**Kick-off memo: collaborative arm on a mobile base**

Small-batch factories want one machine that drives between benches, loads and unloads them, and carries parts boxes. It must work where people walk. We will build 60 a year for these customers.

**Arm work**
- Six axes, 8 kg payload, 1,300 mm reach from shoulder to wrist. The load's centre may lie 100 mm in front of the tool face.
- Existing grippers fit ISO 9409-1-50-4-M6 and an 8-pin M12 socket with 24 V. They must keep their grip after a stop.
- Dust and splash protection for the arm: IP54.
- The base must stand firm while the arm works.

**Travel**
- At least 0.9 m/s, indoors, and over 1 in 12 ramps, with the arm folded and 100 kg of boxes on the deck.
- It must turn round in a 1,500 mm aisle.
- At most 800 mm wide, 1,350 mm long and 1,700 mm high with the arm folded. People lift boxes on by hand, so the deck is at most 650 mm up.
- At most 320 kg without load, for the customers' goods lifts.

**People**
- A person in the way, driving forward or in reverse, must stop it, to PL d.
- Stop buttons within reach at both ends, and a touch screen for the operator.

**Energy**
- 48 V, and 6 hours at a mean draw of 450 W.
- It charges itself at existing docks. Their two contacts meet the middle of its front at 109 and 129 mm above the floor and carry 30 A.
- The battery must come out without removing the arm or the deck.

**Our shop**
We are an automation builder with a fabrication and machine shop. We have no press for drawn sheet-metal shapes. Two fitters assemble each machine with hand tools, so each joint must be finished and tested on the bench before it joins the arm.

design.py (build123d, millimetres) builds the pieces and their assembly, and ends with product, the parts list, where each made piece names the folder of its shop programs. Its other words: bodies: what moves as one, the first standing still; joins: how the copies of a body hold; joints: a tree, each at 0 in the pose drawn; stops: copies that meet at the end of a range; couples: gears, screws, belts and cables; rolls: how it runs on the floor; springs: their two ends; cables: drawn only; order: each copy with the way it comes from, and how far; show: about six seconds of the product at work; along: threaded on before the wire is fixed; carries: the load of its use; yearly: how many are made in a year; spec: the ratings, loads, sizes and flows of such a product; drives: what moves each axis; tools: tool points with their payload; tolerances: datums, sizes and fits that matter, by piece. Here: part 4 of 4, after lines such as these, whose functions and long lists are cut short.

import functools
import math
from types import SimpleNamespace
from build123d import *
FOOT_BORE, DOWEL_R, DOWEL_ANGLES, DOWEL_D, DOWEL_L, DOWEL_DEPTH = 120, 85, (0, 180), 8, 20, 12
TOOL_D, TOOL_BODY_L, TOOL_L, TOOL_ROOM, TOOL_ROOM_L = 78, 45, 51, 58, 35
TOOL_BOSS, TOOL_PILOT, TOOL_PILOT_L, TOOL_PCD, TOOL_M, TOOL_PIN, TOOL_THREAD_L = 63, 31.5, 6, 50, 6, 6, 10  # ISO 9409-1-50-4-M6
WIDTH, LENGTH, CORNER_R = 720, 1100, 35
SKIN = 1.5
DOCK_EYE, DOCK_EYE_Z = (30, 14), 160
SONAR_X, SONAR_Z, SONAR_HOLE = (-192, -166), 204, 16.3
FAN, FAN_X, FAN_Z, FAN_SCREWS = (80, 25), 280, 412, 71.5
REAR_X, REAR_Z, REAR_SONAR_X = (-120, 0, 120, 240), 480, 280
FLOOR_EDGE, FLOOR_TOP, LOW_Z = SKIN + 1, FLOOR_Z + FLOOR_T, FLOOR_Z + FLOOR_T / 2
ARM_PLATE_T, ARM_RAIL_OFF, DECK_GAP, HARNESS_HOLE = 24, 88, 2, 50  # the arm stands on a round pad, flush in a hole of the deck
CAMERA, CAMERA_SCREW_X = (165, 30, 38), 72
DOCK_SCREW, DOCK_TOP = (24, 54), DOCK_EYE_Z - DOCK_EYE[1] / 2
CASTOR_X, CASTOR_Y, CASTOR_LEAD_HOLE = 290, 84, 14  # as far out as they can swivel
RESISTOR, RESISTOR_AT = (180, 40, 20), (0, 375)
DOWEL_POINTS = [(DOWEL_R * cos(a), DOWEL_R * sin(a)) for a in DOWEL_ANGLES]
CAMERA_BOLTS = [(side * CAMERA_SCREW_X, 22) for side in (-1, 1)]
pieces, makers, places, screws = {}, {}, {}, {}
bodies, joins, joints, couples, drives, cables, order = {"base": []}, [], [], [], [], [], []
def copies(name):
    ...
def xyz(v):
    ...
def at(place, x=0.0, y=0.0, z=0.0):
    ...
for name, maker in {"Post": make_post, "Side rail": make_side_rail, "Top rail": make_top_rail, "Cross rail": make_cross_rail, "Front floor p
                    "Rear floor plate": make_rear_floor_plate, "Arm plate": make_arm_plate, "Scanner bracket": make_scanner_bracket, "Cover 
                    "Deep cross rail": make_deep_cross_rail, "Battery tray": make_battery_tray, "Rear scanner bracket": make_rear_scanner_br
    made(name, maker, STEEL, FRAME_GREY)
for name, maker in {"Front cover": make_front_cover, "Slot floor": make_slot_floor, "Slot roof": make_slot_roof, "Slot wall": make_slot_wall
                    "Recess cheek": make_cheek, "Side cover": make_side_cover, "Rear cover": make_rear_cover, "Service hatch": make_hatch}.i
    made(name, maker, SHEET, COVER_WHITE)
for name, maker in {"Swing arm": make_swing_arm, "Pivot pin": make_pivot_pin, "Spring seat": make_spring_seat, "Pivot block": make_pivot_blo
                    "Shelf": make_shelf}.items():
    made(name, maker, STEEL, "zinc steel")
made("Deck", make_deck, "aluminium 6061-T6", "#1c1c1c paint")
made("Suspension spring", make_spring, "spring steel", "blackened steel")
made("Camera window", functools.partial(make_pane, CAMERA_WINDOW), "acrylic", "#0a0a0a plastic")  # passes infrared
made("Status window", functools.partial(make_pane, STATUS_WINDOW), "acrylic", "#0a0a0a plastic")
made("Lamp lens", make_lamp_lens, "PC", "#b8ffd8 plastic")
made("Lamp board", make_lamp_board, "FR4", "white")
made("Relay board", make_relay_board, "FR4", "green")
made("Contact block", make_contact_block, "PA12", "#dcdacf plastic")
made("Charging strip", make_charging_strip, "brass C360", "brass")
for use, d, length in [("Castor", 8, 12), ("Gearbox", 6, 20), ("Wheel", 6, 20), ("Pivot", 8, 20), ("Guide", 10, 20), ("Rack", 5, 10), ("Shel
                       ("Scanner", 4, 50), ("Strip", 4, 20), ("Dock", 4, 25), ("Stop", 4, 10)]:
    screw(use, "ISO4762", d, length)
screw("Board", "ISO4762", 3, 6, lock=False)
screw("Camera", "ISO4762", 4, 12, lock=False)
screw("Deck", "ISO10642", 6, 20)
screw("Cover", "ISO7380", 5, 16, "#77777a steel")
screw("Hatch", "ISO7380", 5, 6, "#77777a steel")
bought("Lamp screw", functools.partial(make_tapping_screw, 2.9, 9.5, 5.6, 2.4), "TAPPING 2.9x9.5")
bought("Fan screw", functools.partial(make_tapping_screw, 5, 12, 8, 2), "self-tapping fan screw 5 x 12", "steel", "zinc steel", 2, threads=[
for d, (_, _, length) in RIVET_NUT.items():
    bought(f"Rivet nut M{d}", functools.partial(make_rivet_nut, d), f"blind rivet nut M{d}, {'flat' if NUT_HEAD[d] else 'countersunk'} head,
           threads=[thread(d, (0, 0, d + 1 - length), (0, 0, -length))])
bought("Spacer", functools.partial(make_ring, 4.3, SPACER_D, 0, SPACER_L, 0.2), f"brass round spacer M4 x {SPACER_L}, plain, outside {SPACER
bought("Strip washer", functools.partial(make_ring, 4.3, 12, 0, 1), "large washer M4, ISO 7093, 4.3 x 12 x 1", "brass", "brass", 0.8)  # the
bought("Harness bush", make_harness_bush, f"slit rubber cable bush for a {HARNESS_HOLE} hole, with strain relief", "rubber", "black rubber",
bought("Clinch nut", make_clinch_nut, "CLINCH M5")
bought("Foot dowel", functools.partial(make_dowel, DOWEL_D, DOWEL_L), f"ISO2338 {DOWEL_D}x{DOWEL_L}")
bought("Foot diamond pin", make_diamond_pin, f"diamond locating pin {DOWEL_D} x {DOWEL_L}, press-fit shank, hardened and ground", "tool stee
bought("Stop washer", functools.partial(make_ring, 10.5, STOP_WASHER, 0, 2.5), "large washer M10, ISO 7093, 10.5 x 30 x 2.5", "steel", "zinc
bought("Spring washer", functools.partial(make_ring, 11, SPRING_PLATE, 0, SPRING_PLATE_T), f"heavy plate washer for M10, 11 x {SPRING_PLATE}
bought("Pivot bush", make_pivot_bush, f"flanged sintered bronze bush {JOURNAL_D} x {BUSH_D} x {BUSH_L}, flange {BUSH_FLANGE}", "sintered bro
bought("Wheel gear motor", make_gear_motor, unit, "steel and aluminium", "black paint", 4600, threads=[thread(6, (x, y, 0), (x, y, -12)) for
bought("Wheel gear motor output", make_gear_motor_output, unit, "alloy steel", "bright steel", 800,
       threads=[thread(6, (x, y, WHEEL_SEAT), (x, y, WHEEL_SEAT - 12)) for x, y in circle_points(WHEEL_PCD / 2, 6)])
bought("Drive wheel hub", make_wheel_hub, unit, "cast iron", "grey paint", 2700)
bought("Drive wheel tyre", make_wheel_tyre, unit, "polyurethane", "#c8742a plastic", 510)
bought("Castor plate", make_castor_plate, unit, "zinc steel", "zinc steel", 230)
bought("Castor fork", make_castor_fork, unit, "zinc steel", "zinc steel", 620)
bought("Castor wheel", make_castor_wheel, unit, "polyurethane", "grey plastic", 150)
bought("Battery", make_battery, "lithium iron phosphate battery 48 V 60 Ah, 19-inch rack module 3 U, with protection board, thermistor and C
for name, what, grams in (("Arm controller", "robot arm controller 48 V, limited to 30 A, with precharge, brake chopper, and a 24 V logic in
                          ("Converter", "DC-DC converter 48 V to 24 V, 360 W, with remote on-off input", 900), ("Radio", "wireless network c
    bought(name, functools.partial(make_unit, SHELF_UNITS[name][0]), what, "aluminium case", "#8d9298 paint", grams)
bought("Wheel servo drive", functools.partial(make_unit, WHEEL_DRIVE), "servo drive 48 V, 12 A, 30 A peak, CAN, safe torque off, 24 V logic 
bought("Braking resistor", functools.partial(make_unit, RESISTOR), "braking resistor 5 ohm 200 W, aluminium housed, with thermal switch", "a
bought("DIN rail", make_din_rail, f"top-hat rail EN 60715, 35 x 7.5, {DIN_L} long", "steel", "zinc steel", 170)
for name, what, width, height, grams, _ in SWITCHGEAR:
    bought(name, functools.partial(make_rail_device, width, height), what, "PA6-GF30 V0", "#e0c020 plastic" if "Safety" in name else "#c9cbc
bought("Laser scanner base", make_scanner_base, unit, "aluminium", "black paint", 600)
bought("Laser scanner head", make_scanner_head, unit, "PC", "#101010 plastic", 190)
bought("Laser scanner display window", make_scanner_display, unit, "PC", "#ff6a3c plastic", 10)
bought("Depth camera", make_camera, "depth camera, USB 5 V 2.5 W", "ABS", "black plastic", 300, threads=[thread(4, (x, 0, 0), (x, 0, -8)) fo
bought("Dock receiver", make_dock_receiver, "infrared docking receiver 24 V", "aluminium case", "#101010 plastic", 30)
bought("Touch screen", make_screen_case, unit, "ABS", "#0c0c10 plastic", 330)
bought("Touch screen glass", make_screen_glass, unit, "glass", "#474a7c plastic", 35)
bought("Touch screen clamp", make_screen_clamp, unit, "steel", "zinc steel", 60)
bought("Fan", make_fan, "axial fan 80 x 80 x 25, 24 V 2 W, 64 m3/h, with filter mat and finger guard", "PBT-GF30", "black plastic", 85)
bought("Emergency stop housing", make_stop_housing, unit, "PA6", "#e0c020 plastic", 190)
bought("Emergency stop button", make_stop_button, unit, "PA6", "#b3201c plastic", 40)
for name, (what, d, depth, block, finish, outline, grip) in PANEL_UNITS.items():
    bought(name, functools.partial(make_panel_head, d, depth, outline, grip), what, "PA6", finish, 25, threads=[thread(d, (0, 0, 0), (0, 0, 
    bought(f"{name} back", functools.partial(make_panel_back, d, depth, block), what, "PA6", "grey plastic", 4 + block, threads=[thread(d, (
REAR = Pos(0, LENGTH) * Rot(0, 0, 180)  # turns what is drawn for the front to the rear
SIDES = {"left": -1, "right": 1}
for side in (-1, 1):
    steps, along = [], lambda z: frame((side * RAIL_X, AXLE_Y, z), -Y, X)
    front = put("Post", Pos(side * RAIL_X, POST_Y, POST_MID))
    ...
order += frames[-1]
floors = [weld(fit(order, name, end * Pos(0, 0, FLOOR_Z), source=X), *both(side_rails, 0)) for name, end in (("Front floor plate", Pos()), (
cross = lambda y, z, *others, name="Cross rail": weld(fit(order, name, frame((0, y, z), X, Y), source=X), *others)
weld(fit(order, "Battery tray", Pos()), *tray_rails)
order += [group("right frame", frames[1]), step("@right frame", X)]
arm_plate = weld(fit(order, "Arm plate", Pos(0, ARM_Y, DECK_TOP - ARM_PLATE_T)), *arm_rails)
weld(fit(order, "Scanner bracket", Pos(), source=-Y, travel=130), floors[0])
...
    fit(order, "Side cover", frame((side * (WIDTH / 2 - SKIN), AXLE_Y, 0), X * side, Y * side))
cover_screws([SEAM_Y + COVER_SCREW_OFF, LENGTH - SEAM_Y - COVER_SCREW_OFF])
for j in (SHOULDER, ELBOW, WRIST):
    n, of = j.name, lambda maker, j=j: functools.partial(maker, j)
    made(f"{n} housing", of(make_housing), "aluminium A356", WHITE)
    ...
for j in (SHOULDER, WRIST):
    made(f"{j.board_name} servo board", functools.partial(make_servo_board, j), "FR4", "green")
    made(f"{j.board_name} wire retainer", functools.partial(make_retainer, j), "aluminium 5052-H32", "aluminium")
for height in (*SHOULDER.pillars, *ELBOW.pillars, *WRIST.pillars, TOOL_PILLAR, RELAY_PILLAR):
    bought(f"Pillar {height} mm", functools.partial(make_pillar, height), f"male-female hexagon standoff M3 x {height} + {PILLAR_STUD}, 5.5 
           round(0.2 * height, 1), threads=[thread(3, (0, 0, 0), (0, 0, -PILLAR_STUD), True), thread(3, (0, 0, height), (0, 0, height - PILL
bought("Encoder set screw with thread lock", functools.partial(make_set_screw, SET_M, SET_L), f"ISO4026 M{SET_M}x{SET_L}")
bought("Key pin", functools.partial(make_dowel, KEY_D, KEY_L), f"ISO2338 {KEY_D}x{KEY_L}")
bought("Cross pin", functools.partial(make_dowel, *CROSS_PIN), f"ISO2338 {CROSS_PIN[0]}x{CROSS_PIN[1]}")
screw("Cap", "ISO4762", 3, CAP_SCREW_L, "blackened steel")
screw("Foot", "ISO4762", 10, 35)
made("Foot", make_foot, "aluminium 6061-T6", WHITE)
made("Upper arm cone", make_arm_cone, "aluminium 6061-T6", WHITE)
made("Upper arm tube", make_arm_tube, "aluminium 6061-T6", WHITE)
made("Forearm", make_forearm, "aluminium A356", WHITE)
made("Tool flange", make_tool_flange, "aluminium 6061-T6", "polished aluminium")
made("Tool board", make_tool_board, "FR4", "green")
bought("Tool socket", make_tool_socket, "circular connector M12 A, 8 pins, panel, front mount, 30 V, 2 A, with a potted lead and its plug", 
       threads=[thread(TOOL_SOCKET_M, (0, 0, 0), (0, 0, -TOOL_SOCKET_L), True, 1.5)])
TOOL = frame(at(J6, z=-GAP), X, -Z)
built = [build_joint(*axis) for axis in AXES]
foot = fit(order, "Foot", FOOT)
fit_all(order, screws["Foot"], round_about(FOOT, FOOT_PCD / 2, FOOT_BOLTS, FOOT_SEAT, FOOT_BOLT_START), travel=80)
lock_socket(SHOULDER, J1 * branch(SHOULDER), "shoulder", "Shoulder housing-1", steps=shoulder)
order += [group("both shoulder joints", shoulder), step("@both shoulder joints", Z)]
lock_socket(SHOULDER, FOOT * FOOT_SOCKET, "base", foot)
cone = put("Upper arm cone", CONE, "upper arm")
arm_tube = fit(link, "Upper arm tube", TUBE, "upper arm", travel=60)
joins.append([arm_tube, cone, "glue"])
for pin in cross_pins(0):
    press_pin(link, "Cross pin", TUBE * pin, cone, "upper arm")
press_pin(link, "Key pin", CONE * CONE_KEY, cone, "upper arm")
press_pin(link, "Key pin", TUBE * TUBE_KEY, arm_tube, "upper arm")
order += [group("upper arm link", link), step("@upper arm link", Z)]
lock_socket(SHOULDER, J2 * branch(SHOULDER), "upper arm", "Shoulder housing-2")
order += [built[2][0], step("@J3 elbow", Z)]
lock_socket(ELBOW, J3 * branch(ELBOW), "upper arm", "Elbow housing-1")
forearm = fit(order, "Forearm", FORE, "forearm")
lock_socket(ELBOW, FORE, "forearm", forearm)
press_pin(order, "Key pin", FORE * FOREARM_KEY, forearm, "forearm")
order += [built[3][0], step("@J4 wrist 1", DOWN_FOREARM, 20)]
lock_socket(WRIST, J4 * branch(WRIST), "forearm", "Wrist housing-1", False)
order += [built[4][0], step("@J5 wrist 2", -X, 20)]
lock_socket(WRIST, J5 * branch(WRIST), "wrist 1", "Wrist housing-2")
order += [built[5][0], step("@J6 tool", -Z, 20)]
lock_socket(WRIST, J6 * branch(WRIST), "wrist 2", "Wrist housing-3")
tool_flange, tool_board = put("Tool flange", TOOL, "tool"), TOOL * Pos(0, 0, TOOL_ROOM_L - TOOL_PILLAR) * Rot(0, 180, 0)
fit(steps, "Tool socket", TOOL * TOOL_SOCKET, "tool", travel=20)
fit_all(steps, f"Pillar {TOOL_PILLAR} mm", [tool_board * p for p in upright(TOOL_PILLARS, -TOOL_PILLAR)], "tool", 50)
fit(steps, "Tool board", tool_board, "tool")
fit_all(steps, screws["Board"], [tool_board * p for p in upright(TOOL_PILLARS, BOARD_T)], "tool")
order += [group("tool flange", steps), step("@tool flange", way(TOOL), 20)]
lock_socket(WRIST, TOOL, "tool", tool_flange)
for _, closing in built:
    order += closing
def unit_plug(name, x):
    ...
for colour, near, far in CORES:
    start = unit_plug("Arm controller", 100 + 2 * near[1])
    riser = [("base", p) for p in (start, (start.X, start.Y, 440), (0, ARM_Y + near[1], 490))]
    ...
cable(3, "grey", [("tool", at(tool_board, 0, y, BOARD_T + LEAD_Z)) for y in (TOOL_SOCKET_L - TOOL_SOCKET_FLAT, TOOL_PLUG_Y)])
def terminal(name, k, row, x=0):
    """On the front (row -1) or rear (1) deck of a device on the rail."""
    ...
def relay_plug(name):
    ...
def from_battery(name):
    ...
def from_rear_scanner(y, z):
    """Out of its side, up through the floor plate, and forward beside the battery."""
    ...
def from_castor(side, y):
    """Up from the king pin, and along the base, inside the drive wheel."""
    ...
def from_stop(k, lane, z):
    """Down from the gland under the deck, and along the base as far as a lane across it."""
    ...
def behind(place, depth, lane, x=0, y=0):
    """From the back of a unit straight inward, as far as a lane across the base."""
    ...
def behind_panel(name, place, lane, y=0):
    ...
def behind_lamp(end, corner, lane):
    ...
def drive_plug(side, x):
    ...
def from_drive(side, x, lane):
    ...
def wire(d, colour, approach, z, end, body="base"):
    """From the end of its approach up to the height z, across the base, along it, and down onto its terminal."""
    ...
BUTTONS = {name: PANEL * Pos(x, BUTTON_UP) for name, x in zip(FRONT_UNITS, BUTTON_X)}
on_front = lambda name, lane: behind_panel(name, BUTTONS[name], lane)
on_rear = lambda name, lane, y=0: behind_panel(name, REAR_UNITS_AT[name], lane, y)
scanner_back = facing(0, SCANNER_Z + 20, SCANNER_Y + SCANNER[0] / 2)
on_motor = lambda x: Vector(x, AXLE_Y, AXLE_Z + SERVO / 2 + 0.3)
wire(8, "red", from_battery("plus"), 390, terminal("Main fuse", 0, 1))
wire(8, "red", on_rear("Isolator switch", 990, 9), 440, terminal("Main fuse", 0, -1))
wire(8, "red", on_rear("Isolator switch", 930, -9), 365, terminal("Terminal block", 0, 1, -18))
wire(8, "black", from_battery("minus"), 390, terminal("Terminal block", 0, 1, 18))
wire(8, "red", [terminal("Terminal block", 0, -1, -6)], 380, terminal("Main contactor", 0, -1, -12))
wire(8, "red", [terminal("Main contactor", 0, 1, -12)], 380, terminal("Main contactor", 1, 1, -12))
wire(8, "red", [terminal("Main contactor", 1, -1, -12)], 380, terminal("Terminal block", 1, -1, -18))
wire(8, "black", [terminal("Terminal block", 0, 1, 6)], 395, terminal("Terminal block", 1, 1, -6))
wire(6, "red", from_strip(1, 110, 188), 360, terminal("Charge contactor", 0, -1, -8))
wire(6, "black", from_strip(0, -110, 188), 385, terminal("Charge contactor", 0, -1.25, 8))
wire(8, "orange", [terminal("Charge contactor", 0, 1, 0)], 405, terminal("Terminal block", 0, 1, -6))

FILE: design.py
wire(8, "orange", on_rear("Charge socket", 950), 400, terminal("Charge diode", 0, 1))
wire(8, "orange", [terminal("Charge diode", 0, -1)], 420, terminal("Terminal block", 0, -1, 18))
# 48 V loads
wire(9, "black", [terminal("Terminal block", 1, -1, -6)], 395, unit_plug("Arm controller", 70))
wire(7, "black", from_drive(-1, 48, 170), 380, terminal("Terminal block", 1, -1, 6))
wire(7, "black", from_drive(1, 48, 170), 340, terminal("Terminal block", 1, -1, 18))
wire(6, "black", [terminal("Terminal block", 0, -1, -18)], 440, unit_plug("Converter", -50))
wire(4, "grey", on_front("Key switch", 160), 400, unit_plug("Converter", -20))
for hand, side in SIDES.items():
    wire(7, "orange", [drive_plug(side, 0)], 220, on_motor(side * 100), f"{hand} swing arm")  # motor and brake
    wire(4, "green", [drive_plug(side, -15)], 220, on_motor(side * 60), f"{hand} swing arm")  # encoder
    for y, x in ((CASTOR_Y, 54), (LENGTH - CASTOR_Y, 40)):
        wire(4, "brown", from_castor(side, y), 212, drive_plug(side, x))  # castor locks
    wire(5, "grey", [drive_plug(side, -35)], 195, Vector(side * 65, RESISTOR_AT[1], FLOOR_TOP + RESISTOR[2]))
wire(4, "violet", [drive_plug(-1, -50)], 195, drive_plug(1, -50))
# stop circuit
wire(4, "yellow", from_stop(0, 110, 395), 395, terminal("Safety controller", 0, -1, -25))
wire(4, "yellow", from_stop(1, 960, 385), 385, terminal("Safety controller", 0, 1, 25))
wire(4, "yellow", behind(scanner_back, 0, 140, 35), 385, terminal("Safety controller", 0, -1, 25))
wire(4, "yellow", from_rear_scanner(1072, 346), 390, terminal("Safety controller", 0, 1, 12))
wire(4, "yellow", behind_panel("Start button", BUTTONS["Start button"], 135, 8), 410, terminal("Safety controller", 0, -1.25, -25))
wire(4, "yellow", on_rear("Brake release button", 940, 8), 410, terminal("Safety controller", 0, 1, -12))
wire(4, "yellow", [terminal("Charge contactor", 0, 1.25, 12)], 440, terminal("Safety controller", 0, 1.25, 12))
wire(4, "yellow", from_drive(1, 18, 180), 385, terminal("Safety controller", 0, -1, 12))
wire(4, "yellow", [drive_plug(-1, -25)], 215, drive_plug(1, -25))
wire(4, "yellow", [unit_plug("Arm controller", -20)], 460, terminal("Safety controller", 0, -1, -12))
wire(4, "yellow", [terminal("Main contactor", 0, 1.25, 15)], 395, terminal("Safety controller", 0, 1.25, -12))
wire(4, "yellow", [terminal("Main contactor", 1, 1.25, 15)], 385, terminal("Safety controller", 0, 1.25, -25))
# 24 V and signals, on the relay board
wire(6, "black", [unit_plug("Converter", 50)], 350, relay_plug("Supply"))
wire(5, "black", [unit_plug("Converter", 25)], 400, unit_plug("Arm controller", -60))
wire(4, "grey", [unit_plug("Radio", 25)], 320, relay_plug("Radio"))
wire(4, "grey", [terminal("Charge contactor", 0, -1, 10)], 460, relay_plug("Charge coil"))
wire(4, "grey", [terminal("Safety controller", 0, -1)], 385, relay_plug("Safety"))
wire(5, "violet", [unit_plug("Computer", 60)], 355, relay_plug("Computer"))
wire(4, "violet", from_battery("bus"), 375, relay_plug("Battery"))
wire(4, "violet", from_drive(1, 32, 180), 340, relay_plug("Wheel drives"))
wire(4, "grey", behind(screen, 24, 120, 40), 365, relay_plug("Screen"))
wire(4, "grey", behind(scanner_back, 0, 140, 15), 400, relay_plug("Front scanner"))
wire(4, "grey", from_rear_scanner(1080, 352), 420, relay_plug("Rear scanner"))
wire(4, "grey", on_front("Pause button", 140), 405, relay_plug("Pause"))
wire(4, "grey", on_front("Start button", 150), 350, relay_plug("Start"))
wire(4, "grey", on_rear("Brake release button", 950), 350, relay_plug("Release"))
wire(4, "grey", behind(facing(0, DOCK_EYE_Z), DOCK_SCREW[1] + 8, 75) + [Vector(0, 100, 185), Vector(0, 190, 185)], 365, relay_plug("Dock"))
wire(4, "grey", behind_panel("Ultrasonic sensor", facing(SONAR_X[0], SONAR_Z), 180), 400, relay_plug("Sonar 1"))
wire(4, "grey", behind_panel("Ultrasonic sensor", facing(SONAR_X[1], SONAR_Z), 150), 380, relay_plug("Sonar 2"))
wire(4, "grey", behind_panel("Ultrasonic sensor", REAR * facing(REAR_SONAR_X, SONAR_Z), 970), 365, relay_plug("Sonar 3"))
wire(4, "grey", behind_panel("Ultrasonic sensor", REAR * facing(-REAR_SONAR_X, SONAR_Z), 970), 350, relay_plug("Sonar 4"))
wire(4, "grey", behind(REAR * facing(FAN_X, FAN_Z, SKIN), FAN[1], 1000), 365, relay_plug("Left fan"))
wire(4, "grey", behind(REAR * facing(-FAN_X, FAN_Z, SKIN), FAN[1], 1000), 350, relay_plug("Right fan"))
wire(4, "white", behind_lamp(Pos(), 1, 190), 370, relay_plug("Front left lamp"))
wire(4, "white", behind_lamp(Pos(), 0, 190), 340, relay_plug("Front right lamp"))
wire(4, "white", behind_lamp(REAR, 0, 940), 380, relay_plug("Rear left lamp"))
wire(4, "white", behind_lamp(REAR, 1, 940), 350, relay_plug("Rear right lamp"))
# data
wire(5, "blue", behind(screen, 24, 130, -40), 410, unit_plug("Computer", -60))
wire(5, "blue", behind(scanner_back, 0, 150, -25), 375, unit_plug("Computer", -20))
wire(5, "blue", from_rear_scanner(1088, 358), 430, unit_plug("Computer", -40))
wire(4, "blue", behind(facing(-35, 187, CAMERA_BOLTS[0][1]), CAMERA[1] / 2, 172), 350, unit_plug("Computer", -5))
wire(5, "blue", [unit_plug("Arm controller", 30)], 455, unit_plug("Computer", -80))
wire(5, "blue", [unit_plug("Radio", 5)], 370, unit_plug("Computer", 30))
wire(3, "black", on_rear("Aerial", 1000), 375, unit_plug("Radio", -20))

if __name__ == "__main__":
    assembly = Compound(children=[
        *copies("Post"),  # Post
        *copies("Side rail"),  # Side rail
        *copies("Top rail"),  # Top rail
        *copies("Cover tab"),  # Cover tab
        *copies("Front floor plate"),  # Front floor plate
        *copies("Rear floor plate"),  # Rear floor plate
        *copies("Cross rail"),  # Cross rail
        *copies("Deep cross rail"),  # Deep cross rail
        *copies("Battery tray"),  # Battery tray
        *copies("Arm plate"),  # Arm plate
        *copies("Scanner bracket"),  # Scanner bracket
        *copies("Rear scanner bracket"),  # Rear scanner bracket
        *copies("Foot dowel"),  # Foot dowel
        *copies("Foot diamond pin"),  # Foot diamond pin
        *copies("Rivet nut M5"),  # Rivet nut M5
        *copies("Rivet nut M6"),  # Rivet nut M6
        *copies("Castor plate"),  # Castor plate
        *copies("Castor fork"),  # Castor fork
        *copies("Castor wheel"),  # Castor wheel
        *copies("Castor screw with thread lock"),  # Castor screw with thread lock
        *copies("Swing arm"),  # Swing arm
        *copies("Pivot pin"),  # Pivot pin
        *copies("Spring seat"),  # Spring seat
        *copies("Wheel gear motor"),  # Wheel gear motor
        *copies("Wheel gear motor output"),  # Wheel gear motor output
        *copies("Gearbox screw with thread lock"),  # Gearbox screw with thread lock
        *copies("Drive wheel tyre"),  # Drive wheel tyre
        *copies("Drive wheel hub"),  # Drive wheel hub
        *copies("Wheel screw with thread lock"),  # Wheel screw with thread lock
        *copies("Pivot block"),  # Pivot block
        *copies("Pivot bush"),  # Pivot bush
        *copies("Spring washer"),  # Spring washer
        *copies("Spring guide"),  # Spring guide
        *copies("Guide screw with thread lock"),  # Guide screw with thread lock
        *copies("Suspension spring"),  # Suspension spring
        *copies("Pivot screw with thread lock"),  # Pivot screw with thread lock
        *copies("Stop washer"),  # Stop washer
        *copies("Wheel servo drive"),  # Wheel servo drive
        *copies("Unit screw with thread lock"),  # Unit screw with thread lock

        *copies("Braking resistor"),  # Braking resistor
        *copies("Contact block"),  # Contact block
        *copies("Charging strip"),  # Charging strip
        *copies("Spacer"),  # Spacer
        *copies("Strip washer"),  # Strip washer
        *copies("Strip screw with thread lock"),  # Strip screw with thread lock
        *copies("Dock receiver"),  # Dock receiver
        *copies("Dock screw with thread lock"),  # Dock screw with thread lock
        *copies("Depth camera"),  # Depth camera
        *copies("Camera screw"),  # Camera screw
        *copies("Laser scanner base"),  # Laser scanner base
        *copies("Laser scanner head"),  # Laser scanner head
        *copies("Laser scanner display window"),  # Laser scanner display window
        *copies("Scanner screw with thread lock"),  # Scanner screw with thread lock
        *copies("Shelf"),  # Shelf
        *copies("Arm controller"),  # Arm controller
        *copies("Computer"),  # Computer
        *copies("Converter"),  # Converter
        *copies("Radio"),  # Radio
        *copies("Pillar 12 mm"),  # Pillar 12 mm
        *copies("Relay board"),  # Relay board
        *copies("Board screw"),  # Board screw
        *copies("DIN rail"),  # DIN rail
        *copies("Main fuse"),  # Main fuse
        *copies("Main contactor"),  # Main contactor
        *copies("Terminal block"),  # Terminal block
        *copies("Charge contactor"),  # Charge contactor
        *copies("Safety controller"),  # Safety controller
        *copies("Charge diode"),  # Charge diode
        *copies("Shelf screw with thread lock"),  # Shelf screw with thread lock
        *copies("Slot wall"),  # Slot wall
        *copies("Cover screw with thread lock"),  # Cover screw with thread lock
        *copies("Front cover"),  # Front cover
        *copies("Slot floor"),  # Slot floor
        *copies("Slot roof"),  # Slot roof
        *copies("Recess cheek"),  # Recess cheek
        *copies("Screen panel"),  # Screen panel
        *copies("Camera window"),  # Camera window
        *copies("Status window"),  # Status window
        *copies("Touch screen"),  # Touch screen
        *copies("Touch screen glass"),  # Touch screen glass
        *copies("Touch screen clamp"),  # Touch screen clamp
        *copies("Emergency stop button"),  # Emergency stop button
        *copies("Emergency stop housing"),  # Emergency stop housing
        *copies("Stop screw with thread lock"),  # Stop screw with thread lock
        *copies("Pause button"),  # Pause button
        *copies("Pause button back"),  # Pause button back
        *copies("Start button"),  # Start button
        *copies("Start button back"),  # Start button back
        *copies("Key switch"),  # Key switch
        *copies("Key switch back"),  # Key switch back
        *copies("Ultrasonic sensor"),  # Ultrasonic sensor
        *copies("Ultrasonic sensor back"),  # Ultrasonic sensor back
        *copies("Lamp lens"),  # Lamp lens
        *copies("Lamp board"),  # Lamp board
        *copies("Lamp screw"),  # Lamp screw
        *copies("Rear cover"),  # Rear cover
        *copies("Clinch nut"),  # Clinch nut
        *copies("Brake release button"),  # Brake release button
        *copies("Brake release button back"),  # Brake release button back
        *copies("Aerial"),  # Aerial
        *copies("Aerial back"),  # Aerial back
        *copies("Charge socket"),  # Charge socket
        *copies("Charge socket back"),  # Charge socket back
        *copies("Isolator switch"),  # Isolator switch
        *copies("Isolator switch back"),  # Isolator switch back
        *copies("Fan"),  # Fan
        *copies("Fan screw"),  # Fan screw
        *copies("Battery"),  # Battery
        *copies("Rack screw with thread lock"),  # Rack screw with thread lock
        *copies("Service hatch"),  # Service hatch
        *copies("Hatch screw with thread lock"),  # Hatch screw with thread lock
        *copies("Deck"),  # Deck
        *copies("Deck screw with thread lock"),  # Deck screw with thread lock
        *copies("Harness bush"),  # Harness bush
        *copies("Side cover"),  # Side cover
        *copies("Shoulder reducer housing"),  # Shoulder reducer housing
        *copies("Shoulder reducer output"),  # Shoulder reducer output
        *copies("Shoulder wave generator"),  # Shoulder wave generator
        *copies("Shoulder rotor shaft"),  # Shoulder rotor shaft
        *copies("Shoulder rotor screw with thread lock"),  # Shoulder rotor screw with thread lock
        *copies("Shoulder motor rotor"),  # Shoulder motor rotor
        *copies("Shoulder bearing inner ring"),  # Shoulder bearing inner ring
        *copies("Shoulder bearing outer ring"),  # Shoulder bearing outer ring
        *copies("Shoulder motor sleeve"),  # Shoulder motor sleeve
        *copies("Shoulder motor stator"),  # Shoulder motor stator
        *copies("Shoulder housing"),  # Shoulder housing
        *copies("Shoulder dowel"),  # Shoulder dowel
        *copies("Shoulder reducer screw with thread lock"),  # Shoulder reducer screw with thread lock
        *copies("Shoulder output flange"),  # Shoulder output flange
        *copies("Shoulder cable tube"),  # Shoulder cable tube
        *copies("Shoulder seal"),  # Shoulder seal
        *copies("Key pin"),  # Key pin
        *copies("Shoulder output screw with thread lock"),  # Shoulder output screw with thread lock
        *copies("Shoulder wave washer"),  # Shoulder wave washer
        *copies("Shoulder brake body"),  # Shoulder brake body
        *copies("Shoulder brake disc"),  # Shoulder brake disc
        *copies("Shoulder motor encoder ring"),  # Shoulder motor encoder ring
        *copies("Encoder set screw with thread lock"),  # Encoder set screw with thread lock
        *copies("Shoulder encoder reader"),  # Shoulder encoder reader
        *copies("Shoulder encoder bearing outer ring"),  # Shoulder encoder bearing outer ring
        *copies("Shoulder encoder bearing inner ring"),  # Shoulder encoder bearing inner ring
        *copies("Shoulder output encoder ring"),  # Shoulder output encoder ring
        *copies("Shoulder brake screw with thread lock"),  # Shoulder brake screw with thread lock
        *copies("Pillar 35 mm"),  # Pillar 35 mm
        *copies("Large servo board"),  # Large servo board
        *copies("Pillar 15 mm"),  # Pillar 15 mm
        *copies("Large wire retainer"),  # Large wire retainer
        *copies("Shoulder cap"),  # Shoulder cap
        *copies("Shoulder cap gasket"),  # Shoulder cap gasket
        *copies("Cap screw with thread lock"),  # Cap screw with thread lock
        *copies("Elbow reducer housing"),  # Elbow reducer housing
        *copies("Elbow reducer output"),  # Elbow reducer output
        *copies("Elbow wave generator"),  # Elbow wave generator
        *copies("Elbow rotor shaft"),  # Elbow rotor shaft
        *copies("Elbow rotor screw with thread lock"),  # Elbow rotor screw with thread lock
        *copies("Elbow motor rotor"),  # Elbow motor rotor
        *copies("Elbow bearing inner ring"),  # Elbow bearing inner ring
        *copies("Elbow bearing outer ring"),  # Elbow bearing outer ring
        *copies("Elbow motor sleeve"),  # Elbow motor sleeve
        *copies("Elbow motor stator"),  # Elbow motor stator
        *copies("Elbow housing"),  # Elbow housing
        *copies("Elbow dowel"),  # Elbow dowel
        *copies("Elbow reducer screw with thread lock"),  # Elbow reducer screw with thread lock
        *copies("Elbow output flange"),  # Elbow output flange
        *copies("Elbow cable tube"),  # Elbow cable tube
        *copies("Elbow seal"),  # Elbow seal
        *copies("Elbow output screw with thread lock"),  # Elbow output screw with thread lock
        *copies("Elbow wave washer"),  # Elbow wave washer
        *copies("Elbow brake body"),  # Elbow brake body
        *copies("Elbow brake disc"),  # Elbow brake disc
        *copies("Elbow motor encoder ring"),  # Elbow motor encoder ring
        *copies("Elbow encoder reader"),  # Elbow encoder reader
        *copies("Elbow encoder bearing outer ring"),  # Elbow encoder bearing outer ring
        *copies("Elbow encoder bearing inner ring"),  # Elbow encoder bearing inner ring
        *copies("Elbow output encoder ring"),  # Elbow output encoder ring
        *copies("Elbow brake screw with thread lock"),  # Elbow brake screw with thread lock
        *copies("Pillar 32 mm"),  # Pillar 32 mm
        *copies("Elbow cap"),  # Elbow cap
        *copies("Elbow cap gasket"),  # Elbow cap gasket
        *copies("Wrist reducer housing"),  # Wrist reducer housing
        *copies("Wrist reducer output"),  # Wrist reducer output
        *copies("Wrist wave generator"),  # Wrist wave generator
        *copies("Wrist rotor shaft"),  # Wrist rotor shaft
        *copies("Wrist rotor screw with thread lock"),  # Wrist rotor screw with thread lock
        *copies("Wrist motor rotor"),  # Wrist motor rotor
        *copies("Wrist bearing inner ring"),  # Wrist bearing inner ring
        *copies("Wrist bearing outer ring"),  # Wrist bearing outer ring
        *copies("Wrist motor sleeve"),  # Wrist motor sleeve
        *copies("Wrist motor stator"),  # Wrist motor stator
        *copies("Wrist housing"),  # Wrist housing
        *copies("Wrist dowel"),  # Wrist dowel
        *copies("Wrist reducer screw with thread lock"),  # Wrist reducer screw with thread lock
        *copies("Wrist output flange"),  # Wrist output flange
        *copies("Wrist cable tube"),  # Wrist cable tube
        *copies("Wrist seal"),  # Wrist seal
        *copies("Wrist output screw with thread lock"),  # Wrist output screw with thread lock
        *copies("Wrist wave washer"),  # Wrist wave washer
        *copies("Wrist brake body"),  # Wrist brake body
        *copies("Wrist brake disc"),  # Wrist brake disc
        *copies("Wrist motor encoder ring"),  # Wrist motor encoder ring
        *copies("Wrist encoder reader"),  # Wrist encoder reader
        *copies("Wrist encoder bearing outer ring"),  # Wrist encoder bearing outer ring
        *copies("Wrist encoder bearing inner ring"),  # Wrist encoder bearing inner ring
        *copies("Wrist output encoder ring"),  # Wrist output encoder ring
        *copies("Wrist brake screw with thread lock"),  # Wrist brake screw with thread lock
        *copies("Pillar 28 mm"),  # Pillar 28 mm
        *copies("Small servo board"),  # Small servo board
        *copies("Small wire retainer"),  # Small wire retainer
        *copies("Wrist cap"),  # Wrist cap
        *copies("Wrist cap gasket"),  # Wrist cap gasket
        *copies("Foot"),  # Foot
        *copies("Foot screw with thread lock"),  # Foot screw with thread lock
        *copies("Shoulder socket screw with thread lock"),  # Shoulder socket screw with thread lock
        *copies("Shoulder trim ring"),  # Shoulder trim ring
        *copies("Upper arm cone"),  # Upper arm cone
        *copies("Upper arm tube"),  # Upper arm tube
        *copies("Cross pin"),  # Cross pin
        *copies("Elbow socket screw with thread lock"),  # Elbow socket screw with thread lock
        *copies("Elbow trim ring"),  # Elbow trim ring
        *copies("Forearm"),  # Forearm
        *copies("Wrist socket screw with thread lock"),  # Wrist socket screw with thread lock
        *copies("Wrist trim ring"),  # Wrist trim ring
        *copies("Tool flange"),  # Tool flange
        *copies("Tool socket"),  # Tool socket
        *copies("Pillar 8 mm"),  # Pillar 8 mm
        *copies("Tool board"),  # Tool board
    ])

product = {
    "name": "Mobile manipulator: six-axis collaborative robot arm on an autonomous mobile base",
    "yearly": 60,
    "pieces": pieces,
    "bodies": bodies,
    "joins": joins,
    "joints": joints,
    "couples": couples,
    "stops": stops,
    "springs": springs,
    # Level at full stretch with the payload, J2 holds 290 N m and J3 106 N m.
    # The ranges are each axis's own; the controller keeps the arm off the base and off itself, and all beyond the shoulder 100 mm from the stop buttons.
    "drives": drives,
    "rolls": {"along": [0, -1, 0], "wheels": wheels},
    "tools": [{"on": tool_flange, "at": xyz(at(TOOL, z=TOOL_L)), "payload_kg": 8}],
    "carries": [{"on": [deck], "newtons": 1000}],
    # Rails
    #   Battery, 48 V 60 Ah: main fuse 63 A, isolator, first terminal block (10 mm2 single cores). Both blocks have a fuse in each branch.
    #   Charging, 30 A: the charge contactor switches both strips, and closes only in the dock. The socket feeds the block through the charge diode
    #   alone: its pins and the strips stay dead, and it charges a flat battery with the key off.
    #   Drive rail, 48 V 63 A: both main contactors in series, second terminal block.
    #   Arm, 48 V: the arm controller limits it to 30 A. 4 mm2 cores and XT60 plugs as far as the elbow; then a 15 A fuse on its board, 1.5 mm2 cores and
    #   two Micro-Fit contacts a pole. At rated torque and full speed J1 and J2 each draw 18 A, J3 14 A and each wrist 3 A; moves are planned within the limit.
    #   Control, 24 V 15 A: the key switches the converter, and with it all else. 7 A go to the relay board, which has a fuse for each outlet and makes 5 V and 3.3 V.
    #   Kept 24 V of the arm, 4.5 A, fused at 6.3 A in the arm controller (orange core): servo boards' logic, brakes and tool board. It stays on after a stop.
    # Stops
    #   On a stop button or a scanner's field the drives brake on a ramp (category 1); within 0.8 s the safety controller drops both contactors, the torque-off
    #   inputs and the arm's enable line, which closes every brake. Start resets it. With the contactors open, the release button raises the enable line, and
    #   the joints are freed one at a time, in short pulses, against their shorted windings.
    #   The fields follow the wheel speeds, forward and in reverse; the base turns on the spot at 0.3 m/s at most, as no scanner sees its flanks.
    #   The castor locks close with the wheel brakes, and the arm works only while they are closed. At full side reach the ramp keeps J2 under 380 N m;
    #   the far castors stay down to 420 N m.
    # Consumers
    #   J1 to J6 motors and their thermistors: the joint's servo board, orange lead. Brakes: its two brake switches, blue wires. Encoders: its encoder port, grey lead.
    #   Tool socket (24 V 1.5 A switched, two inputs, two outputs, RS-485): tool board, grey lead. CAN (green) runs from the arm controller through every board.
    #   Wheel motors, 12 A and 30 A peak, and their brakes: wheel servo drives, orange cables. Their encoders: green cables. Castor locks: brown. Braking resistor: grey.
    #   Stop buttons, both scanners' OSSD pairs, reset, release, contactor coils and mirror contacts, wheel speeds, torque-off and enable: safety controller, yellow cables.
    #   Lamps (white), fans, sonars, docking receiver, pause, start and brake release buttons, charge contactor coil (grey): relay board.
    #   Computer, screen, scanners, radio, safety controller and the wheel drives' logic take 24 V from the relay board. CAN (violet) joins it to computer, battery and wheel drives.
    #   Screen, scanners, depth camera, radio and arm controller: computer, blue cables. Aerial: radio, black coaxial cable.
    # Pairs and multi-core cables are drawn as one line each, and apart; in the base they are tied into looms along the frame
    "cables": cables,
    "order": order,  # the cables are laid and plugged as each unit and joint goes on, before covers and caps close
    "tolerances": {"Foot": {"features": [{"at": [x, y, DOWEL_DEPTH / 2], "position": 0.05} for x, y in DOWEL_POINTS]},
                   "Arm plate": {"features": [{"at": [x, y, ARM_PLATE_T - DOWEL_DEPTH / 2], "position": 0.07} for x, y in DOWEL_POINTS]},
                   "Tool flange": {"features": [{"at": [TOOL_PILOT / 2, 0, TOOL_L - 3], "size": "H7"}, {"at": [TOOL_BOSS / 2, 0, TOOL_L - 3], "size": "h8"}]}},
    "show": [{"move": {"roll": 400}, "seconds": 1.2},
             {"move": {"J1 base": 70, "J2 shoulder": -20, "J3 elbow": 65, "J4 wrist 1": -45, "J5 wrist 2": 90, "J6 tool": 90}, "seconds": 1.6},
             {"move": {"J2 shoulder": -45, "J3 elbow": 70, "J4 wrist 1": -65}, "seconds": 0.9},
             {"move": {"J1 base": 125, "J2 shoulder": -10, "J3 elbow": 45, "J4 wrist 1": -55, "J6 tool": 135}, "seconds": 1.2},
             {"move": {"J1 base": 180, "J2 shoulder": -30, "J3 elbow": 30, "J4 wrist 1": -90, "J6 tool": 180}, "seconds": 1.2},
             {"move": {"J1 base": 0, "J2 shoulder": 0, "J3 elbow": 30, "J4 wrist 1": 0, "J5 wrist 2": 0, "J6 tool": 0}, "seconds": 2.2},
             {"move": {"J3 elbow": 0, "roll": 0}, "seconds": 1}],
    "spec": {"grams": 275000, "size": [WIDTH, None, 1501], "volts": 48, "watts": 450, "run_hours": 6},
}
